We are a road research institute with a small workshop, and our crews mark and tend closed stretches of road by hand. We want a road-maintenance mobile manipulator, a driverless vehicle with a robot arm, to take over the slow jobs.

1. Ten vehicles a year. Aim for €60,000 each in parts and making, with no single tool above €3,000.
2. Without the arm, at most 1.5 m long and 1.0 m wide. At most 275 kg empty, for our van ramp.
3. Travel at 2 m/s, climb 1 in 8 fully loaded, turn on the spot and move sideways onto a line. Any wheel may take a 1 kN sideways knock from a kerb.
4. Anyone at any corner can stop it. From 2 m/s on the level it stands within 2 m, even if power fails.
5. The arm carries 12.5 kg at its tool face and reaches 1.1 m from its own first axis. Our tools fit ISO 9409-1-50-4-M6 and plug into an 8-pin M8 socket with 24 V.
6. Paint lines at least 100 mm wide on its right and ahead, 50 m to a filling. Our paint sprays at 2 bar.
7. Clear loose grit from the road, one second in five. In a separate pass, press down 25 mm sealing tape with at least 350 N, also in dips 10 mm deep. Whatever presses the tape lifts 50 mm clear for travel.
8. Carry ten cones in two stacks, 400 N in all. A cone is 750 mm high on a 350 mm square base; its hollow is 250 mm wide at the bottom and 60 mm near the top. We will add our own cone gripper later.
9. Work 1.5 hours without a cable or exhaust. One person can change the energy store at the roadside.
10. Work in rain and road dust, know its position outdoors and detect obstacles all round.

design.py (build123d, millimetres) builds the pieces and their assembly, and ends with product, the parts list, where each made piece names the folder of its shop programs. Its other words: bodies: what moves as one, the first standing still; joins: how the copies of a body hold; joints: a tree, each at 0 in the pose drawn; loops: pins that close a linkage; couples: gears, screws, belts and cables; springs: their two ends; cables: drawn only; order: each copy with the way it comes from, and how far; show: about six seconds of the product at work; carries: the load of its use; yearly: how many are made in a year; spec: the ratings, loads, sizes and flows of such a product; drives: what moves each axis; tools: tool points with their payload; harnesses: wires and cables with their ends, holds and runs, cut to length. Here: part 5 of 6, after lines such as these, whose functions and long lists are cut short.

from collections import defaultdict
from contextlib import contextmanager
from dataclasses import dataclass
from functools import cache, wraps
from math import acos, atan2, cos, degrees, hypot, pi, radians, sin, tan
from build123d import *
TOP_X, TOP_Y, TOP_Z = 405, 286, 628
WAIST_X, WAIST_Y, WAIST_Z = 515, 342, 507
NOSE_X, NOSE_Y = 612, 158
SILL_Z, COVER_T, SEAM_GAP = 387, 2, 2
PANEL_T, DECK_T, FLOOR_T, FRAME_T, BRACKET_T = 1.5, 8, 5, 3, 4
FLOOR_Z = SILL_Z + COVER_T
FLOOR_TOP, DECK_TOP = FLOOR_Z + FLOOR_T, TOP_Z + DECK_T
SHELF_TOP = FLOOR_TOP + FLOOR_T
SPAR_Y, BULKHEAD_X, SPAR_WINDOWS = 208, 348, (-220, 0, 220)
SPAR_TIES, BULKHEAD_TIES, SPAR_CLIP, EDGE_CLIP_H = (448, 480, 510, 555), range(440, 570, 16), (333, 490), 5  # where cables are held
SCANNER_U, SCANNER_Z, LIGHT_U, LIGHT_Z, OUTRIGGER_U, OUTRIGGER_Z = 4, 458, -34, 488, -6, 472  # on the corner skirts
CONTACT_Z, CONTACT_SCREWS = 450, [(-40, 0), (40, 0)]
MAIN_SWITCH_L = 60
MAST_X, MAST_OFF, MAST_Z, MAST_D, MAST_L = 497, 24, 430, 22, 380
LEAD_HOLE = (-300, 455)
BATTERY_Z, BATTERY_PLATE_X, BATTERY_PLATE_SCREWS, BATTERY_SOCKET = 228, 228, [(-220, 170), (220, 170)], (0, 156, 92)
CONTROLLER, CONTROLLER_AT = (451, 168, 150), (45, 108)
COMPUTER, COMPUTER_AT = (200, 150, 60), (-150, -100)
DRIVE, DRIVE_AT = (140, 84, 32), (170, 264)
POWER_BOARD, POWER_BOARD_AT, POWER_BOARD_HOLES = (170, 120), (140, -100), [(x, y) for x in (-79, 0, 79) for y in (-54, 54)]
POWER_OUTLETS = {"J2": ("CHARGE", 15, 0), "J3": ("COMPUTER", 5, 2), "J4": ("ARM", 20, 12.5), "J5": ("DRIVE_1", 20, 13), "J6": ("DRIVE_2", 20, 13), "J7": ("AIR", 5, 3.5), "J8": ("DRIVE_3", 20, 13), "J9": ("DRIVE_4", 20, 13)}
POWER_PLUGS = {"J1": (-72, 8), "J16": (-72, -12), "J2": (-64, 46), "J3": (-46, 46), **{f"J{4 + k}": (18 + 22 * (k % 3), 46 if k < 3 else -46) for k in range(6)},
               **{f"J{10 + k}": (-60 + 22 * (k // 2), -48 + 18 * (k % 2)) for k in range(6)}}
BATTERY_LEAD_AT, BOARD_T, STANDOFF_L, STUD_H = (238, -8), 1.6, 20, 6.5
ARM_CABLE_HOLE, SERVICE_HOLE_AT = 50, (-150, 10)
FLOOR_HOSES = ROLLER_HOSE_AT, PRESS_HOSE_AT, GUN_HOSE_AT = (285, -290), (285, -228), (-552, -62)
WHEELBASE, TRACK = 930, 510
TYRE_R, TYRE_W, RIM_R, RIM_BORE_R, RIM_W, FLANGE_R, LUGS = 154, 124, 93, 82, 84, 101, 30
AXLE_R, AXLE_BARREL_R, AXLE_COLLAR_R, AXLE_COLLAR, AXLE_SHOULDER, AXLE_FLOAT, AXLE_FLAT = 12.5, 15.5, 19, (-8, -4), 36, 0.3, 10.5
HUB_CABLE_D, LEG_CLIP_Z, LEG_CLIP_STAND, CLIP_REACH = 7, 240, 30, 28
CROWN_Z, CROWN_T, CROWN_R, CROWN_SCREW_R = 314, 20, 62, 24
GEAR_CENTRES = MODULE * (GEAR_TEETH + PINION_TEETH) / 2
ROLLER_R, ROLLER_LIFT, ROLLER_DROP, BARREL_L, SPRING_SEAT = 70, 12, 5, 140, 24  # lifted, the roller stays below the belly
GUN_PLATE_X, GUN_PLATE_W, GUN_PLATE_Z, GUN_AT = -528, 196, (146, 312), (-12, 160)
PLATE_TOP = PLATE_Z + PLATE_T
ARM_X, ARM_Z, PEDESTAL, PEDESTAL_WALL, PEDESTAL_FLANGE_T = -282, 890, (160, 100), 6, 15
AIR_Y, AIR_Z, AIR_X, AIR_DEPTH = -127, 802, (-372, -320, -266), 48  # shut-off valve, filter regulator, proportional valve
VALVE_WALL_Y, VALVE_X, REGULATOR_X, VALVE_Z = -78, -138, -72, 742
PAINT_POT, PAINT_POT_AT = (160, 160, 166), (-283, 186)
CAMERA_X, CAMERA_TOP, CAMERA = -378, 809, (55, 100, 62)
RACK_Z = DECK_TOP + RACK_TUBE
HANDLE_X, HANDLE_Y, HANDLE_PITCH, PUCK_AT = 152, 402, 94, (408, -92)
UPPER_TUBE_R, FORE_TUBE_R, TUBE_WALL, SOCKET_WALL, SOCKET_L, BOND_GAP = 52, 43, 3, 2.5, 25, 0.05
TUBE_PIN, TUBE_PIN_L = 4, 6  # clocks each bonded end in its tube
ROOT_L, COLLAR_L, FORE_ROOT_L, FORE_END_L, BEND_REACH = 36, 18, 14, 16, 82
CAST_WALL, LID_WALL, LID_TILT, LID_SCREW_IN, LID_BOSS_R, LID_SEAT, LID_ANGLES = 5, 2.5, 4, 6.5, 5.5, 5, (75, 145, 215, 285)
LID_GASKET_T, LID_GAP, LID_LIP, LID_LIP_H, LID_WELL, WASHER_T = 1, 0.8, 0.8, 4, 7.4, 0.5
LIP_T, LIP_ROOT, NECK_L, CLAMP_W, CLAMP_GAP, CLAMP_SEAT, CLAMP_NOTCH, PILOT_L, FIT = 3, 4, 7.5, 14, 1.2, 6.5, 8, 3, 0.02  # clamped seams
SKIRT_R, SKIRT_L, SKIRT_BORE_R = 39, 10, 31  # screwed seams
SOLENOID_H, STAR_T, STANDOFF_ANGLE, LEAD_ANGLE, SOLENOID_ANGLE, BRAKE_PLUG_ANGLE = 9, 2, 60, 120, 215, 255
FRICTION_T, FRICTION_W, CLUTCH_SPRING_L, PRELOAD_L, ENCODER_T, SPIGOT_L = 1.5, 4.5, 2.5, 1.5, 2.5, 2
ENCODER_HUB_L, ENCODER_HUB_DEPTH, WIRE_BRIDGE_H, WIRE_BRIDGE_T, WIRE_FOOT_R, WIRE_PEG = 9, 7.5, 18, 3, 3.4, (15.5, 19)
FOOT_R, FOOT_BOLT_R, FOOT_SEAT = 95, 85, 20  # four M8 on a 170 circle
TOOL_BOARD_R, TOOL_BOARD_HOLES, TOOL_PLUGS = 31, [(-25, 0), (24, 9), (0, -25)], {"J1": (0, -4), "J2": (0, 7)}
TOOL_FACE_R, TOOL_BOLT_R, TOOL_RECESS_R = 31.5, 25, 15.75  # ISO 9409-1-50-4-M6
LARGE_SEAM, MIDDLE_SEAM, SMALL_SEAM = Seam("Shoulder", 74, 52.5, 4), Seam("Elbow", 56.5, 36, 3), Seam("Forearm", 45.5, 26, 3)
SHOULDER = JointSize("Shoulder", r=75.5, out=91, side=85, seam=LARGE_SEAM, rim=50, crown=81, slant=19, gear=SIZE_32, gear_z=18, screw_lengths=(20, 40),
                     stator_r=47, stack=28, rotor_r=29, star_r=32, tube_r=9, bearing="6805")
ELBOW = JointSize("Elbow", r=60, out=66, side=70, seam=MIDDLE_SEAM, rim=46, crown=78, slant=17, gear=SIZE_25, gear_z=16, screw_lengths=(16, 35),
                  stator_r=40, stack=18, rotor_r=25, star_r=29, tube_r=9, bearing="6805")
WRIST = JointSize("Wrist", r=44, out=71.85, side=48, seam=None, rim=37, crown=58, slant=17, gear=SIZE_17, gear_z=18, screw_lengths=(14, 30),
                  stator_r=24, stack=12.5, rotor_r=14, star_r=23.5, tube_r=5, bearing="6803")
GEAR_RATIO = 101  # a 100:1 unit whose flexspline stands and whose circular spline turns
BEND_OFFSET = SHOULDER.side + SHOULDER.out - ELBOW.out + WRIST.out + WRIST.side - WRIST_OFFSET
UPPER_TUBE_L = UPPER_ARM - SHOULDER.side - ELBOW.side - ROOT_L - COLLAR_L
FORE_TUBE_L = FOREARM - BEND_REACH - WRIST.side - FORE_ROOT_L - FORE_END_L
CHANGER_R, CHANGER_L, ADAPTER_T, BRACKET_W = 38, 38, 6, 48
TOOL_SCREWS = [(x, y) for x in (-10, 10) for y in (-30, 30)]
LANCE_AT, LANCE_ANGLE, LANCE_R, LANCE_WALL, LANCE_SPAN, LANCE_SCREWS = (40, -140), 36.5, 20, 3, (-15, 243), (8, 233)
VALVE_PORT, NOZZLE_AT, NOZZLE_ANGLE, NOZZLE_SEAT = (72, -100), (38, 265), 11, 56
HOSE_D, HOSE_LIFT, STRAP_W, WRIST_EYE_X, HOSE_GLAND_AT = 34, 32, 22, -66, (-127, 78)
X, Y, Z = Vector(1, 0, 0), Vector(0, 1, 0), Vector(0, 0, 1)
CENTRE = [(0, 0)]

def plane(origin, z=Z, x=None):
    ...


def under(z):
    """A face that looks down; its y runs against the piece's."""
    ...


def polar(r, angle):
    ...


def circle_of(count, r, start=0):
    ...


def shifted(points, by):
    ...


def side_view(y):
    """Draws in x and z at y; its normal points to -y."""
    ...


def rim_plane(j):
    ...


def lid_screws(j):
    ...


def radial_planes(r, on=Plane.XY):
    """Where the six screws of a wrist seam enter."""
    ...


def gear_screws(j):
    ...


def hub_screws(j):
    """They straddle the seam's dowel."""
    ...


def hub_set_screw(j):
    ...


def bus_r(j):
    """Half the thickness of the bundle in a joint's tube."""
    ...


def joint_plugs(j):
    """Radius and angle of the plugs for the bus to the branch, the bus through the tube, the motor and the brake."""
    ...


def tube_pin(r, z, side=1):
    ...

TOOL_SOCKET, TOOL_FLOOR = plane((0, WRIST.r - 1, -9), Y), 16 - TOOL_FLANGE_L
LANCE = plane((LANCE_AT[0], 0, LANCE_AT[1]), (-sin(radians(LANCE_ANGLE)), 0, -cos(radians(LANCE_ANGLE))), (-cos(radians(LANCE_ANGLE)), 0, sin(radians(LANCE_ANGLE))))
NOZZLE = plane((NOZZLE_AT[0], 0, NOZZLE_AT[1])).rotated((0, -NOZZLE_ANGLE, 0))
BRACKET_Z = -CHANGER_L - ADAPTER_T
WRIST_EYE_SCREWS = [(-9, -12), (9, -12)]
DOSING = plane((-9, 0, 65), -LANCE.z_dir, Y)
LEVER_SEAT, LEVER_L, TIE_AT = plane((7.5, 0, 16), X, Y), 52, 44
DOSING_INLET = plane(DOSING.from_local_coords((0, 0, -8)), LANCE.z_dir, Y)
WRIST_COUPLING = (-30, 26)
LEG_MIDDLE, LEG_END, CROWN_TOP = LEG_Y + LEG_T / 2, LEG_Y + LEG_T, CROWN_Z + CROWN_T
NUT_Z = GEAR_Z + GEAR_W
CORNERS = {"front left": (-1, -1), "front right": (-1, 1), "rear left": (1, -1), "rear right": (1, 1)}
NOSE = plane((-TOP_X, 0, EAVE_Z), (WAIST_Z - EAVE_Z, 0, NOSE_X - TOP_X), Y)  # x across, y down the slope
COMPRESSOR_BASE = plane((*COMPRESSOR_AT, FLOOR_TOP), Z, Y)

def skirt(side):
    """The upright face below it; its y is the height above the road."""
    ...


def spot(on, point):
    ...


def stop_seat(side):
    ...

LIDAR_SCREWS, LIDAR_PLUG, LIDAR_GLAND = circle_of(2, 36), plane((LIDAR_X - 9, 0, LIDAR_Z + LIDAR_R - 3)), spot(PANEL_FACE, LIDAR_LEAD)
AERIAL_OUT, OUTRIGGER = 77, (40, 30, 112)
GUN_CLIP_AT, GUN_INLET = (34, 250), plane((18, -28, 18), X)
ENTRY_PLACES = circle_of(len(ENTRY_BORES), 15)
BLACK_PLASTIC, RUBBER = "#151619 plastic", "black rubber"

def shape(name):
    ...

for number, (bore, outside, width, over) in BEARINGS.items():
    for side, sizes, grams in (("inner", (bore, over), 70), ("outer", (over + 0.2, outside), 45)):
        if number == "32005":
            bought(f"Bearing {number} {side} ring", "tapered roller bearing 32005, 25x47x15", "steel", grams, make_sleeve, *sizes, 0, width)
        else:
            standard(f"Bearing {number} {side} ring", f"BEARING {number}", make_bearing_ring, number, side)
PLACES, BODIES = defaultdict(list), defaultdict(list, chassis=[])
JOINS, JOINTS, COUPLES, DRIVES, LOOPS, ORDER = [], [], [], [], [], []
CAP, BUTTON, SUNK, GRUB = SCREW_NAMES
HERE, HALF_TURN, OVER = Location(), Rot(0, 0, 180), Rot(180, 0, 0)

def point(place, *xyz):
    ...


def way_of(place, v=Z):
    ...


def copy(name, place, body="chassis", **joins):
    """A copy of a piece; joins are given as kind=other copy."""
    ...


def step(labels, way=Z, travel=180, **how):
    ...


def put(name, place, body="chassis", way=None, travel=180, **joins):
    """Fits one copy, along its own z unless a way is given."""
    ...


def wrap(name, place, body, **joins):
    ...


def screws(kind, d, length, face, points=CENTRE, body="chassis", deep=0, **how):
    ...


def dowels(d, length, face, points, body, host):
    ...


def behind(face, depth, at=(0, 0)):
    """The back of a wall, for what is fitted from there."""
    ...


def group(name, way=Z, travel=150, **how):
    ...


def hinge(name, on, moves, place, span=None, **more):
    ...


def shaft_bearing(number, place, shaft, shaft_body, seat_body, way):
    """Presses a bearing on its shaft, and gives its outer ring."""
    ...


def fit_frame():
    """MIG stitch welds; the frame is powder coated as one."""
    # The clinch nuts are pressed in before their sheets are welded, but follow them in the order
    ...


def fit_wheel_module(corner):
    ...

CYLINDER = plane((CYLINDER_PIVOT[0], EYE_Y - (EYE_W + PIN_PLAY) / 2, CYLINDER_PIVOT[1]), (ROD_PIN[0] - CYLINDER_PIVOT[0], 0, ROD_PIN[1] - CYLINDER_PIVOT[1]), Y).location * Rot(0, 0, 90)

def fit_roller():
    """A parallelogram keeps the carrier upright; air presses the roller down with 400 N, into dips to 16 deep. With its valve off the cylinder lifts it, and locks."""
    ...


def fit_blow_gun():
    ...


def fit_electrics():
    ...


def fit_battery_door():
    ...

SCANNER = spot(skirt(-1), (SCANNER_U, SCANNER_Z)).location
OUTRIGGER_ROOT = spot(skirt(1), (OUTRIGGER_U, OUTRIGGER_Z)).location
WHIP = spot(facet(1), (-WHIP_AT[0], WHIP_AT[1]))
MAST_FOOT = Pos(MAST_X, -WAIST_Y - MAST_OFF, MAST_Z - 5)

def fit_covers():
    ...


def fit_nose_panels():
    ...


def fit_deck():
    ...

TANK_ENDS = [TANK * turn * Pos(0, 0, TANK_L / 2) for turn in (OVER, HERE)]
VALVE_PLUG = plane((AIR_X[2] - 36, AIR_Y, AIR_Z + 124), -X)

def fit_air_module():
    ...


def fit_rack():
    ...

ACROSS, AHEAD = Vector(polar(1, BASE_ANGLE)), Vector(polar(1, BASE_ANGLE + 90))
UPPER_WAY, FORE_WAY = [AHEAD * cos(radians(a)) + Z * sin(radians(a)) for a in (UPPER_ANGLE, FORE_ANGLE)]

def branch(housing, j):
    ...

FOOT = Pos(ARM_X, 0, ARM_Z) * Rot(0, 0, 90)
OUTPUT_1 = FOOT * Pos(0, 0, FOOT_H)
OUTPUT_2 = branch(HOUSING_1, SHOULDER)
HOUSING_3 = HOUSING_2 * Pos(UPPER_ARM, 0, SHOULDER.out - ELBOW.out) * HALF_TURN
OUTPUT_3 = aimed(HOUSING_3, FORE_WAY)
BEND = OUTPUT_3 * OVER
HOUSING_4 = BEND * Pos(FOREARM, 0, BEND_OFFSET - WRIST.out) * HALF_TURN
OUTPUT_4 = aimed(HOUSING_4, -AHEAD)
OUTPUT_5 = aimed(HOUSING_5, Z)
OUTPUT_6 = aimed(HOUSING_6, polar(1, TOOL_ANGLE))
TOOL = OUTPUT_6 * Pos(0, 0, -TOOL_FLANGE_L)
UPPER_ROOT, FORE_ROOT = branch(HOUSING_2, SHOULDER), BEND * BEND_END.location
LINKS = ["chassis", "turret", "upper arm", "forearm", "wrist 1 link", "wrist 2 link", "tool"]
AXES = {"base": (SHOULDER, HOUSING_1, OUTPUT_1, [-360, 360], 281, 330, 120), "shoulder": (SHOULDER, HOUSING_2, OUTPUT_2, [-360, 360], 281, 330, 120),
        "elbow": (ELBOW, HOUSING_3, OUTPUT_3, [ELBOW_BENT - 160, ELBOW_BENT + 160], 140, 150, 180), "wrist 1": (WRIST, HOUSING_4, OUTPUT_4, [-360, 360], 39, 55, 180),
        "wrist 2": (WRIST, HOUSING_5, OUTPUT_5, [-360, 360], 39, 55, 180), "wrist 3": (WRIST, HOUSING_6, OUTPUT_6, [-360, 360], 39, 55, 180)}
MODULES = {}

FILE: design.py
def fit_joint(axis, way):
    """Builds a joint module on the bench and brings it to the arm. The first two stand on their output; the others carry the next link on it."""
    j, at, output, span, rated, peak, speed = AXES[axis]
    k = list(AXES).index(axis)
    case_body, out_body = (LINKS[k + 1], LINKS[k]) if k < 2 else (LINKS[k], LINKS[k + 1])
    n, rotor_body, up, size = j.name, f"{axis} rotor", way_of(at), "Small" if j is WRIST else "Large"
    lifted = lambda z: at * Pos(0, 0, z)
    with group(f"{axis} joint", way):
        housing = put(f"{n} housing", at, case_body)
        with group(f"{axis} motor", -up):
            case = put(f"{n} motor case", at, case_body)
            stator = put(f"{n} stator", at, case_body, glue=case)
            with group(f"{axis} shaft", up):
                shaft = put(f"{n} motor shaft", at, rotor_body)
                put(f"{size} tube bush", lifted(j.shaft_top), rotor_body, press=shaft)
                rotor = put(f"{n} rotor", at, rotor_body, glue=shaft)
                front, _ = [shaft_bearing(j.bearing, lifted(z), shaft, rotor_body, case_body, side) for z, side in ((j.front_z, -up), (j.rear_z, up))]
            JOINS.append([front, case, "glue"])
            with group(f"{axis} bearing plate", up):
                plate = put(f"{n} bearing plate", at, case_body)
                put(f"{size} wave washer", lifted(j.rear_z + j.race_w), case_body, -up)
                put(f"{size} lead bush", lifted(j.plate_z) * Pos(polar(j.lead_r, LEAD_ANGLE)), case_body, glue=plate)
                solenoid = put("Brake solenoid", lifted(j.plate_top) * Pos(polar(j.pin_r, SOLENOID_ANGLE)), case_body)
            posts = circle_of(3, j.post_r, STANDOFF_ANGLE)
            step([copy("Standoff", lifted(j.plate_top) * Pos(p) * Rot(0, 0, 30), case_body) for p in posts], up)
            put(f"{size} circlip", lifted(j.clutch_z - j.circlip[1]), rotor_body, snap=shaft)
            put(f"{n} brake spring", lifted(j.clutch_z), rotor_body)
            washer = put(f"{size} friction washer", lifted(j.star_z - FRICTION_T), rotor_body)
            star = put(f"{n} brake star", lifted(j.star_z), f"{axis} star")
            put(f"{size} friction washer", lifted(j.star_z + STAR_T), rotor_body)
            put(f"{size} circlip", lifted(j.clutch_top), rotor_body, snap=shaft)
            put(f"{size} motor encoder ring", lifted(j.encoder_z), rotor_body, glue=shaft)
            put(f"{n} shaft spacer", at, rotor_body, -up)
            cam = put(f"{n} wave generator", at, rotor_body, -up, glue=shaft)
        spline, *_ = step([copy(f"{n} circular spline", output, out_body), copy(f"{n} output bearing inner ring", output, out_body),
                           copy(f"{n} output bearing outer ring", at, case_body), copy(f"{n} flexspline", at, case_body)], -up)
        screws(CAP, j.gear.screw, j.screw_lengths[1], lifted(j.bearing_z) * OVER, gear_screws(j), case_body)
        put(f"{n} seal", lifted(j.seal_z), case_body, -up, press=housing)
        with group(f"{axis} output", -up):
            put(f"{n} cable tube", output, out_body, press=put(f"{n} output flange", output, out_body))
        screws(CAP, j.gear.screw, j.screw_lengths[0], output * under(j.hub_z).location, hub_screws(j), out_body)
        board = put(f"{n} board", lifted(j.board_z), case_body)
        with group(f"{axis} output encoder", up):
            hub = put(f"{size} encoder hub", lifted(j.ring_z) * HALF_TURN, out_body)
            put(f"{size} output encoder ring", lifted(j.ring_z), out_body, -up, glue=hub)
            screws(GRUB, 3, 4, lifted(j.ring_z) * HALF_TURN * hub_set_screw(j).location, body=out_body)
        bridge = put(f"{n} wire bridge", lifted(j.board_z + BOARD_T), case_body)
        screws(BUTTON, 3, 25, lifted(j.board_z + BOARD_T + WIRE_BRIDGE_H), posts[:2], case_body)
        screws(BUTTON, 3, 6, lifted(j.board_z + BOARD_T), posts[2:], case_body)
    hinge(axis, LINKS[k], LINKS[k + 1], lifted(j.bearing_z), span)
    hinge(rotor_body, case_body, rotor_body, lifted(j.front_z))
    hinge(f"{axis} brake slip", rotor_body, f"{axis} star", lifted(j.star_z), holds_by=[washer, star])
    COUPLES.append({"follows": rotor_body, "drive": axis, "ratio": -GEAR_RATIO if k < 2 else GEAR_RATIO, "between": [cam, spline], "unit": True})
    DRIVES.append({"joint": axis, "by": [stator, rotor], "rated": rated, "peak": peak, "speed": speed, "brake": True})
    MODULES[axis] = dict(body=case_body, stator=stator, solenoid=solenoid, board=board, bridge=bridge, case=case, plate=plate)


def dowel(seam, face, body, host):
    dowels(3, 8, face * Pos(0, 0, -4), [(seam.dowel, 0)], body, host)


def pin_tube(tube, place, r, length, side, body):
    """The pins go in before the epoxy sets, and make the link's two axes parallel."""
    for z in (SOCKET_L / 2, length - SOCKET_L / 2):
        dowels(TUBE_PIN, TUBE_PIN_L, place * tube_pin(r - TUBE_PIN_L, z, side).location, CENTRE, body, tube)


def close_clamp(seam, face, body, *lips):
    for turn in (HERE, HALF_TURN):
        put(f"{seam.name} clamp half", face * turn, body, way_of(face * turn, Y), clamp=lips)
    for turn in (HERE, HALF_TURN):
        screws(CAP, seam.bolt, 12, face * turn * plane((seam.screw, CLAMP_SEAT, 0), Y).location, body=body)
    wrap(f"{seam.name} band", face, body)


def close_skirt(face, body, skirt_piece):
    for on in radial_planes(WRIST.branch_r - 0.2):
        screws(SUNK, 3, 10, face * on.location, body=body)
    wrap("Wrist band", face * Pos(0, 0, SKIRT_L / 2), body, press=skirt_piece)


def fit_arm():
    dowels(8, 20, FOOT * Pos(0, 0, -12), circle_of(2, FOOT_BOLT_R), "chassis", "Pedestal flange-1")
    foot = put("Arm foot", FOOT)
    screws(CAP, 8, 30, FOOT * Pos(0, 0, FOOT_SEAT - 1), circle_of(4, FOOT_BOLT_R, 45))
    dowel(LARGE_SEAM, OUTPUT_1, "chassis", foot)
    fit_joint("base", Z)
    close_clamp(LARGE_SEAM, OUTPUT_1, "chassis", foot, "Shoulder output flange-1")
    dowel(LARGE_SEAM, OUTPUT_2, "turret", "Shoulder housing-1")
    fit_joint("shoulder", ACROSS)
    close_clamp(LARGE_SEAM, OUTPUT_2, "turret", "Shoulder housing-1", "Shoulder output flange-2")
    collar_face = branch(HOUSING_3, ELBOW)
    dowel(LARGE_SEAM, UPPER_ROOT, "upper arm", "Shoulder housing-2")
    with group("upper arm tube", UPPER_WAY):
        root = put("Upper arm root", UPPER_ROOT, "upper arm")
        tube = put("Upper arm tube", UPPER_ROOT * Pos(0, 0, ROOT_L), "upper arm", glue=root)
        collar = put("Upper arm collar", collar_face, "upper arm", UPPER_WAY, glue=tube)
        pin_tube(tube, UPPER_ROOT * Pos(0, 0, ROOT_L), UPPER_TUBE_R, UPPER_TUBE_L, 1, "upper arm")
    close_clamp(LARGE_SEAM, UPPER_ROOT, "upper arm", "Shoulder housing-2", root)
    dowel(MIDDLE_SEAM, collar_face * OVER, "upper arm", collar)
    fit_joint("elbow", UPPER_WAY)
    close_clamp(MIDDLE_SEAM, collar_face, "upper arm", collar, "Elbow housing-1")
    dowel(MIDDLE_SEAM, BEND, "forearm", "Elbow output flange-1")
    bend = put("Elbow bend", BEND, "forearm")
    close_clamp(MIDDLE_SEAM, OUTPUT_3, "forearm", bend, "Elbow output flange-1")
    end_face = branch(HOUSING_4, WRIST)
    dowel(SMALL_SEAM, FORE_ROOT, "forearm", bend)
    with group("forearm tube", FORE_WAY):
        root = put("Forearm root", FORE_ROOT, "forearm")
        tube = put("Forearm tube", FORE_ROOT * Pos(0, 0, FORE_ROOT_L), "forearm", glue=root)
        end = put("Forearm end", end_face, "forearm", FORE_WAY, glue=tube)
        pin_tube(tube, FORE_ROOT * Pos(0, 0, FORE_ROOT_L), FORE_TUBE_R, FORE_TUBE_L, -1, "forearm")
    close_clamp(SMALL_SEAM, FORE_ROOT, "forearm", bend, root)
    fit_joint("wrist 1", FORE_WAY)
    close_skirt(end_face, "forearm", end)
    fit_joint("wrist 2", -way_of(OUTPUT_4))
    close_skirt(OUTPUT_4, "wrist 1 link", "Wrist output flange-1")
    fit_joint("wrist 3", -way_of(OUTPUT_5))
    close_skirt(OUTPUT_5, "wrist 2 link", "Wrist output flange-2")
    with group("tool flange", -Z):
        put("Tool flange", OUTPUT_6, "tool")
        step([copy("Board spacer", OUTPUT_6 * Pos(*p, TOOL_FLOOR), "tool") for p in TOOL_BOARD_HOLES])
        put("Tool board", OUTPUT_6 * Pos(0, 0, TOOL_FLOOR + 3), "tool")
        screws(BUTTON, 3, 10, OUTPUT_6 * Pos(0, 0, TOOL_FLOOR + 3 + BOARD_T), TOOL_BOARD_HOLES, "tool")
        put("Tool socket", OUTPUT_6 * TOOL_SOCKET.offset(1).location, "tool")
    close_skirt(OUTPUT_6, "tool", "Wrist output flange-3")


def fit_lids():
    for axis, (j, at, *_) in AXES.items():
        rim, body = at * rim_plane(j).location, MODULES[axis]["body"]
        put(f"{j.name} lid gasket", rim, body, way_of(at), 70)
        put(f"{j.name} lid", rim, body, way_of(at), 70)
        step([copy("Sealing washer", rim * Pos(*p, LID_SEAT), body) for p in lid_screws(j)], way_of(rim), 60)
        screws(CAP, 3, 12, rim * Pos(0, 0, LID_SEAT + WASHER_T), lid_screws(j), body, deep=50)


# Hose holders: piece, strap, body, tube, and the place on it
HOSE_HOLDERS = [("Upper hose holder", "Upper strap", "upper arm", "Upper arm tube-1", UPPER_ROOT * Pos(0, 0, 108) * Rot(0, 0, 205)),
                ("Forearm hose holder", "Forearm strap", "forearm", "Forearm tube-1", FORE_ROOT * Pos(0, 0, 150) * Rot(0, 0, 100)),
                ("Forearm hose holder", "Forearm strap", "forearm", "Forearm tube-1", FORE_ROOT * Pos(0, 0, 266) * Rot(0, 0, 80))]
HOSE_SLEEVE = plane((-208, 138, 1338), (0.06, 0.18, 1))


def fit_lance():
    dowels(6, 12, behind(TOOL, -6), [(TOOL_BOLT_R, 0)], "tool", "Tool flange-1")
    put("Tool changer", TOOL, "tool", -Z)
    screws(CAP, 6, 16, behind(TOOL, 8), circle_of(4, TOOL_BOLT_R, 45), "tool")
    put("Wrist hose holder", TOOL, "tool", way_of(TOOL, -X))
    screws(CAP, 4, 12, TOOL * plane((-CHANGER_R - 6, 0, 0), -X).location, WRIST_EYE_SCREWS, "tool")
    put("Wrist coupling", TOOL * Pos(WRIST_EYE_X, 0), "tool", travel=30, glue="Wrist hose holder-1")
    lance, valve = TOOL * LANCE.location, TOOL * Pos(VALVE_PORT[0], 0, VALVE_PORT[1])
    nozzle = lance * NOZZLE.offset(NOZZLE_SEAT).location
    put("Tool adapter", TOOL * Pos(0, 0, BRACKET_Z), "tool", -Z)
    with group("lance", -Z):
        put("Insert M12", valve, "tool", press=put("Lance bracket", TOOL, "tool"))
        barrel = put("Lance barrel", lance, "tool", glue="Lance bracket-1")
        put("Insert M10", nozzle, "tool", press=put("Lance head", lance, "tool", glue=barrel))
        screws(BUTTON, 3, 8, lance * side_view(-BRACKET_W / 2).location, [(0, z) for z in LANCE_SCREWS], "tool")
        step([copy("Lance hose", lance, "tool")], in_place="threaded")
        put("Nozzle", nozzle, "tool")
        with group("dosing valve"):
            put("Dosing valve", valve, "tool")
            put("Brass elbow", valve * DOSING_INLET.location, "tool")
        put("Valve lever", valve, "tool", way_of(valve, X), 20)
        step([copy("Valve tie", valve * DOSING.offset(TIE_AT).location * Rot(0, 0, -90), "tool", tie="Dosing valve-1")], in_place="tied")
    screws(CAP, 5, 25, behind(TOOL, 10 - BRACKET_Z), TOOL_SCREWS, "tool")
    for holder, strap, body, tube, place in HOSE_HOLDERS:
        saddle = put(holder, place, body, way_of(place, X))
        step([copy(strap, place, body, clamp=[tube, saddle])], in_place="threaded")


# ======== Wiring
# Rails: +48V, the battery, 70 A with every drive at its rating, behind its 80 A fuse and the main switch; it feeds the computer (5 A fuse) and takes the charging contacts (15 A), which their diode keeps dead.
#   MOTION, 48 V 68 A, behind the two stop relays: four wheel drives of 13 A and the arm controller of 12.5 A (20 A fuses), the compressor (5 A fuse).
#   +24V, 0.3 A from the power board: stop chains, relay coils, lights. 24 V 2 A and USB 5 V from the computer's ports: sensors and proportional valve.
#   Arm bus, 48 V with CAN, through each joint's hollow shaft on two wires a pole. The controller holds it to 12 A, and slows the arm where its joints together would ask more;
#   the wrists take 7.5 A of it. 24 V 0.6 A from the tool board for the tool socket.
# Each hub motor with its Hall sensors, and each wheel brake: its corner's wheel drive, by their own leads, which lie loose in one sleeve through axle, crown and steering shaft.
# Each steering motor with its encoder: the same drive, by the steering cable. The drives hang on the computer's CAN.
# Each arm motor and brake: J3 and J4 of its joint's board, which carries both encoder chips.
# The four stop buttons: J10 to J13 of the power board; any one drops both relays: all brakes close and slip to a stand, paint and blow air shut off, and the roller lifts.
# Lidar, scanners, camera, aerials and proportional valve: the computer, each by the cable of its name. The valve block: three 24 V outputs of the arm controller.
# Air: compressor, tank, air set, regulator, valve block; from there to both ends of the roller's cylinder, by the priority valve to the blow gun, and by the arm hose to the dosing valve's pilot.
# Paint: the proportional valve presses it from the pot through arm hose, dosing valve and lance hose to the nozzle; a 120 mm line at 0.2 m/s, 60 m of it to a filling.
HARNESSES = []
LENGTHS = {  # free lengths between the ends and holds
    "front left steering": [240], "front right steering": [240], "rear left steering": [240], "rear right steering": [240], "computer supply": [260], "arm network": [305],
    "front left CAN": [90, 110], "front right CAN": [335, 150], "rear left CAN": [305], "rear right CAN": [305], "stop 1": [315, 580], "stop 2": [355, 575],
    "front light": [340, 630], "front scanner": [195, 88, 415], "stop 3": [350, 375], "stop 4": [315, 375], "rear light": [380, 365], "rear scanner": [195, 88, 790],
    "whip": [360, 100], "puck": [605], "camera": [335, 205], "proportional valve": [625, 190], "valve block": [635, 170], "set air": [235, 141, 270],
    "regulator air": [555], "roller air": [210, 435, 480], "tool socket": [34], "hub motor": [42], "hub brake": [80], "hub": [49, 115, 550, 155], "compressor": [505],
    "arm supply": [290], "front left supply": [160, 255], "rear left supply": [125, 69], "front right supply": [480, 145], "rear right supply": [370, 145],
    "battery": [555, 205], "main supply": [205, 460], "charging": [275, 505], "aerial": [510, 105], "tank air": [645, 470], "press air": [245, 585, 325],
    "pilot air": [970], "gun air": [210, 285, 415, 165], "pot air": [440], "paint": [1165], "base motor": [95], "base brake": [85], "shoulder motor": [95],
    "shoulder brake": [85], "elbow motor": [85], "elbow brake": [75], "wrist 1 brake": [65], "wrist 2 brake": [65], "wrist 3 brake": [65], "base bus": [47, 740],
    "wrist paint": [280], "lidar": [115, 195], "lidar loop": [110], "satellite": [490, 98, 390, 145], "wrist 1 motor": [60, 13], "wrist 2 motor": [60, 13], "wrist 3 motor": [60, 13],
    "wrist 3 bus": [37, 139], "wrist pilot": [635], "shoulder bus": [48, 265, 46], "upper arm bus": [48, 685, 44], "forearm bus": [46, 775, 32],
    "wrist 1 bus": [36, 190, 32], "wrist 2 bus": [36, 190, 32],
}


def socket(on, by, at, out, **more):
    return {"on": on, "by": by, "at": Vector(at), "out": Vector(out), **more}


def header(board, ref, **more):
    return {"board": board, "ref": ref, "fitted_in_place": True, "keyed": "labelled", **more}


def port(on, by, at, out=Z, **more):
    return socket(on, by, at, out, row=Y, fitted_in_place=by != "USB-A", keyed="labelled", **more)


def computer_port(by, x, y):
    return port("Computer-1", by, (COMPUTER_AT[0] + x, COMPUTER_AT[1] + y, SHELF_TOP + COMPUTER[2]))


def radio_port(end, y):
    return port("Computer-1", "SMA", (COMPUTER_AT[0] + end * COMPUTER[0] / 2, COMPUTER_AT[1] + y, SHELF_TOP + 48), X * end)


def outlet(ref):
    return header("Power board-1", ref)


def over(ref, z=490):
    return (*shifted([POWER_PLUGS[ref]], POWER_BOARD_AT)[0], z)


def tape(on, at, along):
    return {"by": "tape", "on": on, "at": at, "along": along}


def edge_tie(web, edge, out, along, d):
    """A tie on a clip that is pushed on a window's edge while the frame is still bare."""
    clip = copy("Edge clip", plane(edge, out, along), clamp=web)
    ORDER.insert(FRAME_STEPS, {"put": [clip], "from": out, "travel": 15})
    return {"tie": clip, "at": Vector(edge) + out * (EDGE_CLIP_H + d / 2 + 0.1), "along": along}


def bulkhead_tie(end, k, d):
    return edge_tie(f"Bulkhead-{1 + (end > 0)}", (end * (BULKHEAD_X + FRAME_T / 2), -18, BULKHEAD_TIES[k]), -Y, X, d)


def spar_tie(side, x, k, d):
    window = min(SPAR_WINDOWS, key=lambda middle: abs(middle - x))
    return edge_tie(f"Spar-{1 + (side > 0)}", (x, side * (SPAR_Y + FRAME_T / 2), SPAR_TIES[k]), X if window > x else -X, Y, d)


def through_deck(k):
    """Down through one bore of the split grommet, which is closed round the cables once they lie."""
    x, y = shifted(ENTRY_PLACES, SERVICE_HOLE_AT)[k]
    return [{"by": "Cable entry-1", "after": "Cable entry-1", "at": (x, y, PLATE_TOP - 3), "along": Z}, (x, y, TOP_Z - 8)]


def wires(*rows, pins=range(1, 11)):
    """Rows of net, size and colour, amps; from pin to like pin."""
    return {"wires": [[net, f"a.{pin}", f"b.{pin}", size, amps] for pin, (net, size, amps) in zip(pins, rows)]}


def cable(kind, d, *cores, **more):
    cores = {"cores": [[net, str(pin), str(pin), colour, amps] for pin, (net, colour, amps) in enumerate(cores, 1)]} if cores else {}
    return {"cables": [{"kind": kind, "d": d, "from": "a", "to": "b", **cores, **more}]}


def feed(ref):
    net, fuse, amps = POWER_OUTLETS[ref]
    size = "AWG12" if fuse > 5 else "AWG16"
    return wires(("GND", f"{size} silicone black", amps or 12), (net, f"{size} silicone red", amps or 12))


def run(name, holds, first, way, last, cover=None):
    lengths = iter(LENGTHS.get(name, ()))
    via = [first, next(lengths, 0)]
    for stop in way:
        if isinstance(stop, dict):
            holds[f"h{len(holds) + 1}"] = stop
        via += [f"h{len(holds)}", next(lengths, 0)] if isinstance(stop, dict) else [Vector(stop)]
    return {"via": via + [last], **({"cover": cover} if cover else {})}


def harness(name, content, a, *way, after=None, cover=None):
    """One run from end a past points and holds to the last of way; laid after the step just listed."""
    holds = {}
    HARNESSES.append({"name": name, "after": after or ORDER[-1]["put"][-1], "ends": {"a": a, "b": way[-1]}, "holds": holds, "runs": [run(name, holds, "a", way[:-1], "b", cover)], **content})


def points(place, *rows):
    return [point(place, *row) for row in rows]


PHASES = (("U", "brown"), ("V", "black"), ("W", "grey"))
CAN = cable("3x0.25 twisted cable", 4.2, ("CANH", "yellow", 0.1), ("CANL", "green", 0.1), ("CAN_GND", "black", 0.1))
COAX = cable("coax", 2.6)


def drive_port(corner, by, x, y=0, **more):
    sx, sy = CORNERS[corner]
    return port(f"Wheel drive-{list(CORNERS).index(corner) + 1}", by, (sx * (DRIVE_AT[0] + x), sy * (DRIVE_AT[1] + y), FLOOR_TOP + DRIVE[2]), **more)


def wire_hub(corner, w, at):
    """The leads of motor and brake meet in the axle. Steering twists them over the 170 mm on its axis, by 590 degrees a metre; the thickest bear 1000."""
    hub, turning, along = w["hub"], w["turning"], way_of(w["hub"])
    halls = zip(("HALL_5V", "HALL_GND", "HALL_A", "HALL_B", "HALL_C"), ("red", "blue", "yellow", "green", "white"))
    content = wires(*[(net, f"AWG16 PTFE {colour}", 10.5) for net, colour in PHASES], *[(net, f"AWG24 PTFE {colour}", 0.1) for net, colour in halls])
    content["wires"] += [["BRAKE+", "c.1", "b.9", "AWG24 PTFE orange", 0.9], ["BRAKE-", "c.2", "b.10", "AWG24 PTFE violet", 0.9]]
    ends = {"a": socket(w["stator"], "lead", point(hub, 19, 0, 12), along), "b": drive_port(corner, "Mini-Fit 2x5", 52, -18, amps=13),
            "c": socket(w["brake"], "solder", point(hub, 38, 0, AXLE_COLLAR[0]), along, row=way_of(hub, Y), pitch=3, after=w["brake"])}
    holds = {"y": {"at": point(hub, 0, 0, 44), "along": along}}
    way = [{"by": w["grommet"], "at": point(hub, 0, 0, LEG_END - 6), "along": along}, point(turning, 0, LEG_END + 21, TYRE_R + 9),
           {"by": w["clip"], "at": point(turning, 0, LEG_END + LEG_CLIP_STAND, LEG_CLIP_Z), "along": Z},
           *points(turning, (0, LEG_END + 21, CROWN_Z - 3), (0, LEG_END - 2, CROWN_Z + 6), (0, 30, CROWN_Z + 4), (0, 7, CROWN_Z + 12), (0, -2, CROWN_TOP + 16), (0, 0, NUT_Z + 14), (0, 0, 490)),
           at(458, 241, 516), at(432, 221, 520), at(390, 219, 500), {"by": w["spar_clip"], "at": at(SPAR_CLIP[0], SPAR_Y + FRAME_T + LEG_CLIP_STAND, SPAR_CLIP[1]), "along": X}, at(240, 243, 486)]
    runs = [run("hub motor", holds, "a", points(hub, (16, 0, 21), (4, 0, 29)), "y"), run("hub brake", holds, "c", points(hub, (38, 0, 12), (28, 0, 25), (5, 0, 30)), "y"), run("hub", holds, "y", way, "b", "sleeve")]
    HARNESSES.append({"name": f"{corner} hub", "after": ORDER[-1]["put"][-1], "ends": ends, "holds": holds, "runs": runs, **content})


def wire_drives():
    steering_cable = cable("3x0.5 + 4x0.14 cable", 6, *[(net, f"{colour} 0.5 mm2", 2.5) for net, colour in PHASES],
                           *[(net, f"{colour} 0.14 mm2", 0.1) for net, colour in zip(("ENC_5V", "ENC_GND", "ENC_A", "ENC_B"), ("red", "blue", "yellow", "green"))])
    for corner, (sx, sy) in CORNERS.items():
        w, at = WHEELS[corner], lambda x, y, z: Vector(sx * x, sy * y, z)
        motor_x = WHEELBASE / 2 - GEAR_CENTRES
        wire_hub(corner, w, at)
        harness(f"{corner} steering", steering_cable, socket(w["motor"], "lead", at(motor_x - 28, TRACK / 2, 515), X * -sx), at(270, 268, 512), at(212, 277, 495), drive_port(corner, "Mini-Fit 2x4", 28, 14))
    harness("computer supply", feed("J3"), outlet("J3"), (80, -62, 495), (10, -80, 512), (-55, -98, 505), computer_port("XT30", 80, 0))
    harness("compressor", feed("J7"), socket("Compressor-1", "lead", point(COMPRESSOR_BASE, 0, 36, 44), -X), (345, 96, 455), (325, 70, 520), (260, -100, 535), over("J7"), outlet("J7"))
    harness("arm supply", feed("J4"), outlet("J4"), (175, -36, 490), (280, -10, 492), (322, 30, 484), port("Arm controller-1", "XT60", (CONTROLLER_AT[0] + CONTROLLER[0] / 2, 60, 480), X))
    harness("arm network", cable("Cat6", 5), computer_port("RJ45", -65, 55), (-220, -30, 525), (-255, 50, 550), (-265, 110, 535), (-240, 145, 522), port("Arm controller-1", "RJ45", (CONTROLLER_AT[0] - CONTROLLER[0] / 2, 150, 520), -X))
    for corner, ref, way in (("front left", "J8", [(165, -158, 485), (100, -180, 485), spar_tie(-1, 90, 1, 9.2), (50, -242, 480), (-95, -250, 478)]),
                             ("rear left", "J9", [(195, -165, 478), spar_tie(-1, 130, 1, 9.2)]),
                             ("front right", "J5", [(165, -35, 540), (80, 40, 560), (-70, 160, 560), spar_tie(1, -90, 3, 9.2), (-105, 245, 520)]),
                             ("rear right", "J6", [(198, -35, 540), (180, 40, 560), spar_tie(1, 130, 3, 9.2), (122, 245, 520)])):
        harness(f"{corner} supply", feed(ref), outlet(ref), *way, drive_port(corner, "XT60", -52, -14))
    harness("front left CAN", CAN, computer_port("Micro-Fit 2x2", 20, -55), (-131, -170, 505), spar_tie(-1, -130, 2, 4.2), (-142, -250, 490), drive_port("front left", "Micro-Fit 2x2", -26, -6))
    harness("front right CAN", CAN, computer_port("Micro-Fit 2x2", 50, 55), (-102, -30, 540), (-110, 40, 558), spar_tie(1, -130, 3, 4.2), (-142, 250, 520), drive_port("front right", "Micro-Fit 2x2", -26, -6))
    for side, sy in (("left", -1), ("right", 1)):
        harness(f"rear {side} CAN", CAN, drive_port(f"front {side}", "Micro-Fit 2x2", -40, 24), *[(x, sy * 288, 462) for x in (-110, 0, 110)], drive_port(f"rear {side}", "Micro-Fit 2x2", -40, 24))

def wire_covers():
    for k, (end, turn, name, side_cover) in enumerate(((-1, HERE, "front", "Left cover-1"), (1, HALF_TURN, "rear", "Right cover-1"))):
        trunk = lambda n: [(-250, -80 - 8 * n, 575), (0, -110 - 10 * n, 560)] if end < 0 else [(260, -90 - 12 * n, 540)]
        for n, side in enumerate((-1, 1)):
            number, seat = 2 * k + n, turn * stop_seat(side).location
            nets = [f"STOP_{chain}{link}" if link else "+24V" for chain in "AB" for link in (number, number + 1)]
            harness(f"stop {number + 1}", cable("4x0.25 cable", 4.6, *zip(nets, ("white", "brown", "green", "yellow"), [0.1] * 4)),
                    socket(f"Stop contacts-{number + 1}", "lead", point(seat, side * 15, 0, -30), way_of(seat, X * side)), *points(turn, (-505, side * 195, 523), (-470, side * 100, 525), (-400, end * 22, 530 + 14 * n)),
                    bulkhead_tie(end, 6 + n, 4.6), *trunk(n), over(f"J{10 + number}"), outlet(f"J{10 + number}"))
        light = turn * spot(skirt(-1), (LIGHT_U, LIGHT_Z)).location
        harness(f"{name} light", cable("2x0.25 cable", 3.8, ("+24V", "red", 0.05), ("GND", "black", 0.05)), socket(f"Light strip-{k + 1}", "lead", light.position, -way_of(light)),
                point(light, 0, 0, -40), point(turn, -410, end * 24, 515), bulkhead_tie(end, 5, 3.8), *trunk(2), over(f"J{14 + k}"), outlet(f"J{14 + k}"))
        inward = [(-285, -210, 480), (-272, -180, 535), (-245, -162, 550), computer_port("M12 8", -80, -55)] if end < 0 else [(270, 235, 540), (230, 170, 572), (20, 20, 575), (-60, -35, 560), computer_port("M12 8", 75, 55)]
        harness(f"{name} scanner", cable("green sensor cable", 4.5, amps=0.2), socket(f"Scanner-{k + 1}", "lead", point(turn * SCANNER, 0, -5, 24), Z),
                *points(turn, (-580, -272, 488), (-550, -315, 505), (-515, -346, 497)),
                *[tape(side_cover, point(turn, x, -WAIST_Y - 2.4, z), way_of(turn, (1, 0, -0.2))) for x, z in ((-470, 487), (-385, 470))], *points(turn, (-335, -360, 460), (-308, -360, 456), (LEAD_HOLE[0], -WAIST_Y, LEAD_HOLE[1]), (-298, -305, 456)), *inward)
    pair = wires(("GND", "25 mm2 silicone black", 70), ("+48V", "25 mm2 silicone red", 70))
    terminals = lambda dz: socket("Main switch-1", "ferrule", (NOSE_X - COVER_T - MAIN_SWITCH_L, 0, CONTACT_Z + dz), -X, row=Y, pitch=14)
    plug = Vector(BATTERY_SOCKET) + Z * BATTERY_Z
    harness("battery", pair, socket("Battery-1", "SB175", plug, X, row=Z, fitted_in_place=True), plug + X * 205, (268, 115, 320), (262, 35, 325), (*BATTERY_LEAD_AT, 385), (270, -20, 432), bulkhead_tie(1, 0, 17.8), (460, -14, 440), terminals(-8))
    studs = {str(pin): Vector(over(ref, SHELF_TOP + STANDOFF_L + BOARD_T + STUD_H)) for pin, ref in enumerate(("J16", "J1"), 1)}
    harness("main supply", pair, terminals(15), (460, -14, 468), bulkhead_tie(1, 2, 17.8), (270, -55, 482), (200, -98, 500), (70, -102, 505), (12, -102, 470), (25, -102, 438),
            socket("Power board-1", "ring M5", (studs["1"] + studs["2"]) / 2, -X, row=Z, pins=studs, mm2=25))  # tubular lugs 25-5
    harness("charging", feed("J2"), socket("Charging block-1", "lead", (-NOSE_X, 0, CONTACT_Z), X), (-480, -8, 445), bulkhead_tie(-1, 0, 9.2), (-250, -5, 420), (0, -5, 430), (50, -30, 478), outlet("J2"))
    harness("whip", COAX, socket("Whip-1", "lead", point(WHIP, 0, 0, -12), -WHIP.z_dir), (-446, 250, 560), (-438, 210, 550), (-410, 30, 480), bulkhead_tie(-1, 2, 2.6), radio_port(-1, 55))
    harness("aerial", COAX, socket("Aerial-1", "lead", point(OUTRIGGER_ROOT, 0, -OUTRIGGER[1] / 2, AERIAL_OUT), -Z), *points(OUTRIGGER_ROOT, (0, -39, AERIAL_OUT - 8), (0, -45, 30), (0, -45, -4)),
            (-540, 225, 432), (-535, 120, 455), (-490, 40, 462), (-400, -15, 456), bulkhead_tie(-1, 1, 2.6), radio_port(-1, 30))
    harness("satellite", COAX, socket("Satellite antenna-1", "lead", point(MAST_FOOT, 0, 0, MAST_L), -Z), *points(MAST_FOOT, (0, 0, 200), (0, 0, 2), (0, 7, -14), (0, MAST_OFF, -20)),
            (482, -322, 404), tape("Floor-1", (445, -324, FLOOR_TOP + 1.4), X), tape("Left cover-1", (355, COVER_T + 1.4 - WAIST_Y, 418), X), (280, -330, 422), (100, -318, 440), spar_tie(-1, 90, 0, 2.6), (30, -168, 445), radio_port(1, -65))


def wire_deck():
    thin, thick = cable("blue PU hose 6x4", 6), cable("blue PU hose 8x6", 8)
    valve_y, valve_floor = VALVE_WALL_Y - 20, VALVE_Z - 22
    tank_port = lambda k, at, out: socket(f"Tank fitting-{k + 1}", "fitting", point(TANK_ENDS[k] * Pos(0, 0, 16), *at), way_of(TANK_ENDS[k], out))
    harness("puck", COAX, socket("Puck antenna-1", "lead", (*PUCK_AT, RACK_Z), -Z), *[(x, PUCK_AT[1], z) for x, z in ((400, 649), (365, 647), (328, 646), (320, 625), (295, 590))], (60, -150, 580), (5, -145, 470), radio_port(1, -40))
    harness("camera", cable("USB cable", 4.5, amps=0.6), socket("Camera-1", "lead", (CAMERA_X - 14, 36, CAMERA_TOP - CAMERA[2]), -Z), (-385, 55, 705), (-340, 68, 690), (-200, 62, 695), *through_deck(2), (-185, -35, 560), computer_port("USB-A", -40, 50))
    harness("proportional valve", cable("sensor cable", 6, amps=0.15), socket("Proportional valve-1", "M12 5", point(VALVE_PLUG, 0, 0, 56), -X, drawn="Valve plug-1"),
            (-400, -120, 915), (-419, -80, 877), (-408, -10, 862), (-388, 52, 855), (-340, 68, 840), (-220, 66, 790), (-155, 35, 720), *through_deck(1), (-156, -28, 570), computer_port("M12 5", -10, 40))
    harness("valve block", cable("4x0.25 cable", 5, ("ROLLER", "white", 0.05), ("BLOW", "brown", 0.05), ("DOSE", "green", 0.05), ("0V", "yellow", 0.15)), socket("Valve block-1", "lead", (VALVE_X, valve_y, VALVE_Z + 50), Z),
            (-132, -70, 835), (-112, -15, 870), (-108, 10, 955), (-84, 22, 984), (-62, 32, 955), (-85, 25, 830), (-128, 12, 720), *through_deck(0), (-115, 28, 598), (-75, 58, 594),
            port("Arm controller-1", "Micro-Fit 2x2", (-60, 70, SHELF_TOP + CONTROLLER[2])))
    harness("tank air", thick, socket("Compressor-1", "fitting", point(COMPRESSOR_BASE, 28, 24, 110), -X, after="@battery"), (340, 120, 530), (250, 90, 575), (0, 10, 580), (-115, -2, 592), *through_deck(6)[::-1],
            (-140, -8, 730), (-152, -48, 790), (-195, -90, 765), (-230, -135, 700), (-320, -140, 692),
            tank_port(0, (20, 0, 18), X))
    harness("set air", thick, tank_port(1, (0, 0, 26), Z), (-28, -208, 690), (-28, -232, 668), (-60, -243, 660), *[tape("Module plate-1", (x, -239, PLATE_TOP + 4.1), X) for x in (-135, -275)], (-340, -242, 664), (-392, -195, 695), (-411, -140, 745), socket("Air set-1", "fitting", (AIR_X[0] - 40, AIR_Y, AIR_Z - 20), -Z))
    harness("regulator air", thick, socket("Air set-1", "fitting", (AIR_X[2] + 36, AIR_Y, AIR_Z), X), (-185, -118, 815), (-125, -85, 808), (-85, -52, 790), (-40, -40, 782), (-10, -42, 805), (40, -60, 840), (80, -80, 798), (40, -95, 750),
            socket("Regulator-1", "fitting", (REGULATOR_X + 34, valve_y, VALVE_Z), X))
    harness("roller air", thin, socket("Valve block-1", "fitting", (VALVE_X, valve_y, valve_floor), -Z), (-150, -98, 682), (-180, -80, 676), (-182, -45, 690), (-166, -14, 690), *through_deck(4),
            (-120, -70, 596), (100, -170, 580), spar_tie(-1, 130, 3, 6), (200, -312, 520), (275, -308, 450), (*ROLLER_HOSE_AT, FLOOR_Z), (260, -288, 362), (215, -286, 354), (198, -285, 325),
            socket("Cylinder barrel-1", "fitting", point(CYLINDER, -24, 0, BARREL_L - 11), way_of(CYLINDER, -X)))
    harness("press air", thin, socket("Valve block-1", "fitting", (VALVE_X + 19, valve_y, valve_floor), -Z), (-128, -106, 676), (-170, -100, 662), (-184, -62, 668), (-160, -30, 690), *through_deck(5),
            (-100, -50, 600), (250, -140, 590), spar_tie(-1, 310, 3, 6), (300, -262, 530), (290, -258, 470), (*PRESS_HOSE_AT, FLOOR_TOP + 15), (*PRESS_HOSE_AT, 375), (296, -224, 330),
            socket("Cylinder barrel-1", "fitting", point(CYLINDER, 0, 0, 40) + Y * 24, Y))
    harness("pilot air", cable("white PE hose 6x4", 6), socket("Valve block-1", "fitting", (VALVE_X + 19, valve_y - 20, VALVE_Z), -Y), (-119, -146, 772), (-116, -115, 812), (-112, -70, 825), (-91, 0, 850), (-72, 5, 935),
            (-7, -20, 973), (72, -10, 998), (36, 20, 1015), (-39, 35, 992), (-60, 70, 900), (-62, 78, 760), (-66, 78, 690), socket("Hose coupling-1", "fitting", (HOSE_GLAND_AT[0] + 18, HOSE_GLAND_AT[1], PLATE_TOP + 19), X))
    harness("gun air", thin, socket("Valve block-1", "fitting", (VALVE_X - 19, valve_y, valve_floor), -Z), (-163, -95, 690), (-186, -68, 684), (-192, -28, 700), (-176, 4, 694), *through_deck(3),
            (-205, -15, 585), (-290, -30, 510), bulkhead_tie(-1, 3, 6), (-500, -55, 470), (*GUN_HOSE_AT, FLOOR_TOP + 15), {"by": "Hose clip-1", "at": (*GUN_HOSE_AT, GUN_CLIP_AT[1]), "along": Z},
            (-552, -74, 205), (-552, -94, 165), (-551, -80, 136), socket("Priority valve-1", "fitting", (GUN_PLATE_X - FLOOR_T - 18, GUN_AT[0] - 36, GUN_AT[1] - 28), -Y))
    pot_port = lambda z: socket("Paint pot-1", "fitting", (PAINT_POT_AT[0] + PAINT_POT[0] / 2, PAINT_POT_AT[1], PLATE_TOP + z), X)
    harness("pot air", thin, socket("Proportional valve-1", "fitting", (AIR_X[2] + 26, AIR_Y + 7, AIR_Z + 36), X), (-195, -100, 838), (-175, -30, 825), (-165, 50, 795), (-130, 125, 765), (-135, 175, 755), (-165, 186, 752), pot_port(100))
    harness("paint", cable("white PE hose 8x6", 8), pot_port(40), (-150, 182, 700), (-85, 130, 770), (-48, 80, 900), (-30, 42, 986), (40, 27, 1007), (78, -12, 989), (-3, -26, 964), (-60, 2, 925), (-40, 60, 800),
            (-40, 130, 720), (-80, 160, 676), (-124, 140, 671), socket("Hose coupling-1", "fitting", (HOSE_GLAND_AT[0], HOSE_GLAND_AT[1] + 18, PLATE_TOP + 19), Y))
    step([copy("Cable entry", Pos(*SERVICE_HOLE_AT, PLATE_TOP), press="Module plate-1")], in_place="opened")


def wire_lidar():
    lead = cable("sensor cable", 6, amps=0.6)
    harness("lidar", lead, socket("Panel gland-1", "M12 8", point(LIDAR_GLAND, 0, 0, -12), -NOSE.z_dir), (-405, -8, 535), (-378, -20, 560), bulkhead_tie(-1, 8, 6), (-280, -55, 565), (-238, -94, 545), computer_port("M12 8", -80, 0), after="Cable entry-1")
    harness("lidar loop", lead, socket("Lidar-1", "M12 8", point(LIDAR_PLUG, 22, 0, 15), X, drawn="Lidar plug-1"), (-515, 0, 655), (-484, 0, 634), socket("Panel gland-1", "lead", point(LIDAR_GLAND, 0, 0, 10), NOSE.z_dir), after="Gland nut-1")


def wire_lance():
    top, elbow = (TOOL * Pos(VALVE_PORT[0], 0, VALVE_PORT[1]) * face.location for face in (DOSING, DOSING_INLET))
    outlet_at = lambda y: socket("Wrist coupling-1", "fitting", point(TOOL, WRIST_EYE_X, y, WRIST_COUPLING[1]), Z)
    harness("wrist paint", cable("black PE hose 8x6", 8), outlet_at(6), *points(TOOL, (-64, 18, 56), (-50, 58, 58), (-10, 82, 0), (35, 62, -44)), socket("Brass elbow-1", "fitting", point(elbow, 22, 0, 11), way_of(elbow, X)))
    harness("wrist pilot", cable("black PU hose 4x2.5", 4), outlet_at(-7), (-520, 850, 1150), (-585, 820, 1150), (-612, 800, 1095), (-570, 790, 1058),
            *points(TOOL, (-20, -55, -8), (42, -40, 10), (66, 12, 34), (94, 44, 50)), socket("Dosing valve-1", "fitting", point(top, 6, 0, 116), way_of(top, X)))


MICRO_FIT = {"amps": 8.5}  # a contact's rating


def bus(size, amps):
    """Two wires a pole, with the amps of each."""
    return wires(*[("+48V", f"{size} silicone red", amps), ("GND", f"{size} silicone black", amps)] * 2, ("CANH", "AWG26 silicone yellow", 0.1), ("CANL", "AWG26 silicone green", 0.1))


ARM_BUS, WRIST_BUS, TOOL_BUS = bus("AWG20", 6), bus("AWG22", 3.75), bus("AWG24", 0.3)


def arch(axis, ref, to_r):
    """From a plug of a joint's board over to another radius, and down to the board."""
    j, at, *_ = AXES[axis]
    (r, angle), top = joint_plugs(j)[ref], j.board_z + (12 if ref == "J4" or ref == "J3" and j is WRIST else 19)
    return points(at, (*polar((r + to_r) / 2, angle), top + abs(r - to_r) / 2 + 1), (*polar(to_r, angle), top), (*polar(to_r, angle), j.board_z))


def by_tube(axis):
    (j, at, *_), module = AXES[axis], MODULES[axis]
    (r, angle), top = joint_plugs(j)["J2"], j.board_z + BOARD_T + WIRE_BRIDGE_H
    tie = {"tie": module["bridge"], "at": point(at, 0, 0, j.board_z + BOARD_T + sum(WIRE_PEG) / 2), "along": way_of(at)}
    return [header(module["board"], "J2", **MICRO_FIT), point(at, *polar(r / 2, angle), top + r / 2), tie, *points(at, (0, 0, j.case_z), (0, 0, j.hub_z))]


def by_branch(axis):
    """From a joint's board to a tie on a foot of its wire bridge, past the board's edge, and out through the branch."""
    (j, at, *_), module = AXES[axis], MODULES[axis]
    (r, angle), tie_r = joint_plugs(j)["J1"], j.post_r + WIRE_FOOT_R + bus_r(j) + 0.3
    tie = {"tie": module["bridge"], "at": point(at, *polar(tie_r, STANDOFF_ANGLE), j.board_z + BOARD_T + WIRE_PEG[0] + 1), "along": way_of(at)}
    crest = (Vector(polar(r, angle)) + Vector(polar(tie_r, STANDOFF_ANGLE))) / 2
    return [header(module["board"], "J1", **MICRO_FIT), point(at, crest.X, crest.Y, j.board_z + (27 if j is WRIST else 29)), tie,
            *points(at, (*polar(j.gap_r, STANDOFF_ANGLE - 4), j.board_z - 4), (*polar(j.gap_r + 2, 30), j.board_z - 17), (j.gap_r + 10, 4, j.out + 4))]


def wire_arm():
    for axis, (j, at, *_) in AXES.items():
        module, lead = MODULES[axis], polar(min(j.lead_r, j.stator_r - 2.5), LEAD_ANGLE)
        size, leads, amps = {SHOULDER: ("AWG20", 2, 15), ELBOW: ("AWG20", 2, 12), WRIST: ("AWG22", 1, 3)}[j]  # leads and amps of a phase
        under_star = {"by": "glue", "on": module["plate"], "after": f"@{axis} bearing plate", "at": point(at, *polar(j.can_r - 2, LEAD_ANGLE), j.plate_top + 2.5), "along": way_of(at, (*polar(1, LEAD_ANGLE), 0.3))}
        harness(f"{axis} motor", wires(*[(net, f"{size} silicone {colour}", amps / leads) for net, colour in PHASES] * leads, pins=(1, 2, 4, 5, 6, 8) if j.seam else (1, 2, 3)),
                header(module["board"], "J3", **(MICRO_FIT if j.seam else {})), *arch(axis, "J3", j.gap_r),
                under_star if j is WRIST else point(at, *lead, j.plate_top), socket(module["stator"], "lead", point(at, *lead, j.plate_z - 3), way_of(at)))
        coil = at * Pos(*polar(j.pin_r, SOLENOID_ANGLE), j.plate_top + 4) * Rot(0, 0, BRAKE_PLUG_ANGLE + 20)
        harness(f"{axis} brake", wires(("+48V", "AWG26 silicone red", 0.05), ("BRAKE", "AWG26 silicone blue", 0.05)), header(module["board"], "J4"), *arch(axis, "J4", j.gap_r),
                point(coil, 14, 0, 1), socket(module["solenoid"], "lead", point(coil, 6.5, 0, 0), way_of(coil, X)))
    harness("base bus", ARM_BUS, *by_tube("base"), (ARM_X, 0, ARM_Z), (ARM_X, 0, TOP_Z), (-275, 15, 530), (-235, 55, 490), port("Arm controller-1", "Mini-Fit 2x3", (CONTROLLER_AT[0] - CONTROLLER[0] / 2, 60, 485), -X))
    harness("shoulder bus", ARM_BUS, *by_branch("base"), *by_tube("shoulder")[::-1])
    harness("upper arm bus", ARM_BUS, *by_branch("shoulder"), *points(UPPER_ROOT, (0, 0, 40), (0, 0, UPPER_TUBE_L)), *by_branch("elbow")[::-1], cover="ties")
    harness("forearm bus", WRIST_BUS, *by_tube("elbow"), point(BEND, 14, 0, BEND_OFFSET - 16), *points(FORE_ROOT, (0, 0, 0), (0, 0, FORE_TUBE_L)), *by_branch("wrist 1")[::-1])
    for k in (1, 2):
        harness(f"wrist {k} bus", WRIST_BUS, *by_tube(f"wrist {k}"), *by_branch(f"wrist {k + 1}")[::-1])
    drawn_up = [{**stop, "after": "@tool flange"} if isinstance(stop, dict) else stop for stop in by_tube("wrist 3")]  # through the tube, as the flange goes on
    harness("wrist 3 bus", TOOL_BUS, *drawn_up, header("Tool board-1", "J1", **MICRO_FIT), after="Tool socket-1")
    signals = zip(("AI2", "AI3", "TI1", "TI0", "+24V", "TO1", "TO0", "GND"), ("white", "brown", "green", "yellow", "grey", "pink", "blue", "red"))
    back = OUTPUT_6 * TOOL_SOCKET.offset(-10).location
    harness("tool socket", wires(*[(net, f"AWG28 silicone {colour}", 0.6) for net, colour in signals]), header("Tool board-1", "J2"), point(OUTPUT_6, 0, 16, -5), socket("Tool socket-1", "lead", back.position, -way_of(back)), after="Tool socket-1")


def led(d, finish, *rows):
    """A hose through rows of body and point; it runs at each toward its neighbours."""
    at = [Vector(p) for _, p in rows]
    return {"d": d, "finish": finish, "through": [[body, at[k], (at[min(k + 1, len(at) - 1)] - at[max(k - 1, 0)]).normalized()] for k, (body, _) in enumerate(rows)]}


def on(body, *rows):
    return [(body, p) for p in rows]


def through_eye(k, tube_r):
    _, _, body, _, place = HOSE_HOLDERS[k]
    return on(body, *points(place, *[(tube_r + HOSE_LIFT, 0, z) for z in (-18, 0, 18)]))


# The joints' ranges are those of the bare arm. With the hose on, the controller holds them to its slack, in degrees from this pose: base -30 to 100, wrists 1 and 2 to 45 each way, wrist 3 to 60
HOSES = [led(HOSE_D, RUBBER, *on("chassis", (*HOSE_GLAND_AT, PLATE_TOP + 30), (*HOSE_GLAND_AT, 730), (-100, 62, 835), (-68, -25, 886), (-150, -105, 925), (-262, -128, 960), (-348, -98, 985)),
             *on("turret", (-380, -22, 1012), (-358, 62, 1045), (-300, 105, 1100)), *on("upper arm", (-240, 100, 1165)), *through_eye(0, UPPER_TUBE_R),
             *on("upper arm", *points(HOSE_SLEEVE, (0, 0, -52), (0, 0, 0), (0, 0, 52)), (-201, 172, 1462), (-213, 250, 1596), (-246, 370, 1668)), *on("forearm", (-305, 445, 1640), (-365, 490, 1545)),
             *through_eye(1, FORE_TUBE_R), *through_eye(2, FORE_TUBE_R), *on("forearm", (-531, 715, 1242)),
             *on("tool", (-568, 765, 1083), (-566, 785, 965), (-535, 828, 920), (-504, 860, 965), *points(TOOL, *[(WRIST_EYE_X, 0, z) for z in (-30, -10, 40)]))),
         led(52, RUBBER, *on("upper arm", *points(HOSE_SLEEVE, (0, 0, -48), (0, 0, 48))))]

fit_frame()
FRAME_STEPS = len(ORDER)
WHEELS = {corner: fit_wheel_module(corner) for corner in CORNERS}
fit_roller()
fit_blow_gun()
fit_electrics()
wire_drives()
fit_covers()
wire_covers()
fit_deck()
fit_air_module()
fit_rack()
wire_deck()
fit_arm()
wire_arm()
fit_lids()
fit_lance()
wire_lance()
fit_nose_panels()
wire_lidar()
fit_battery_door()


def copies(name):
    return [place * shape(name) for place in PLACES[name]]


if __name__ == "__main__":
    assembly = Compound(children=[
        *copies("Floor"),  # Floor
        *copies("Spar"),  # Spar
        *copies("Bulkhead"),  # Bulkhead
        *copies("Clinch nut M6"),  # Clinch nut M6
        *copies("Clinch nut M4"),  # Clinch nut M4
        *copies("Recess liner"),  # Recess liner
        *copies("Cross rib"),  # Cross rib
        *copies("Corner rib"),  # Corner rib
        *copies("Wheel seat"),  # Wheel seat
        *copies("Battery tray"),  # Battery tray
        *copies("Belly cheek"),  # Belly cheek
        *copies("Door cheek"),  # Door cheek
        *copies("Pivot boss"),  # Pivot boss
        *copies("Cylinder lug"),  # Cylinder lug
        *copies("Gun hanger"),  # Gun hanger
        *copies("Corner plate"),  # Corner plate
        *copies("Button screw M3x6"),  # Button screw M3x6
        *copies("Floor grommet"),  # Floor grommet
        *copies("Axle"),  # Axle
        *copies("Wheel brake"),  # Wheel brake
        *copies("Hub stator"),  # Hub stator
        *copies("Axle grommet"),  # Axle grommet
        *copies("Inner hub cover"),  # Inner hub cover
        *copies("Bearing 6005 inner ring"),  # Bearing 6005 inner ring
        *copies("Bearing 6005 outer ring"),  # Bearing 6005 outer ring
        *copies("Hub seal"),  # Hub seal
        *copies("Rim"),  # Rim
        *copies("Hub magnet ring"),  # Hub magnet ring
        *copies("Cap screw M5x16"),  # Cap screw M5x16
        *copies("Outer hub cover"),  # Outer hub cover
        *copies("Wheel brake disc"),  # Wheel brake disc
        *copies("Countersunk screw M4x12"),  # Countersunk screw M4x12
        *copies("Tyre"),  # Tyre
        *copies("Wheel disc"),  # Wheel disc
        *copies("Cap screw M5x20"),  # Cap screw M5x20
        *copies("Button screw M4x8"),  # Button screw M4x8
        *copies("Leg"),  # Leg
        *copies("Cable clip"),  # Cable clip
        *copies("Cap screw M4x10"),  # Cap screw M4x10
        *copies("Axle cap"),  # Axle cap
        *copies("Cap screw M8x40"),  # Cap screw M8x40
        *copies("Crown"),  # Crown
        *copies("Steering shaft"),  # Steering shaft
        *copies("Cap screw M6x20"),  # Cap screw M6x20
        *copies("Cap screw M8x30"),  # Cap screw M8x30
        *copies("Gusset"),  # Gusset
        *copies("Steering housing"),  # Steering housing
        *copies("Bearing 32005 inner ring"),  # Bearing 32005 inner ring
        *copies("Bearing 32005 outer ring"),  # Bearing 32005 outer ring
        *copies("Seal carrier"),  # Seal carrier
        *copies("Steering seal"),  # Steering seal
        *copies("Key"),  # Key
        *copies("Cap screw M6x25"),  # Cap screw M6x25
        *copies("Steering gear"),  # Steering gear
        *copies("Steering nut"),  # Steering nut
        *copies("Motor bridge"),  # Motor bridge
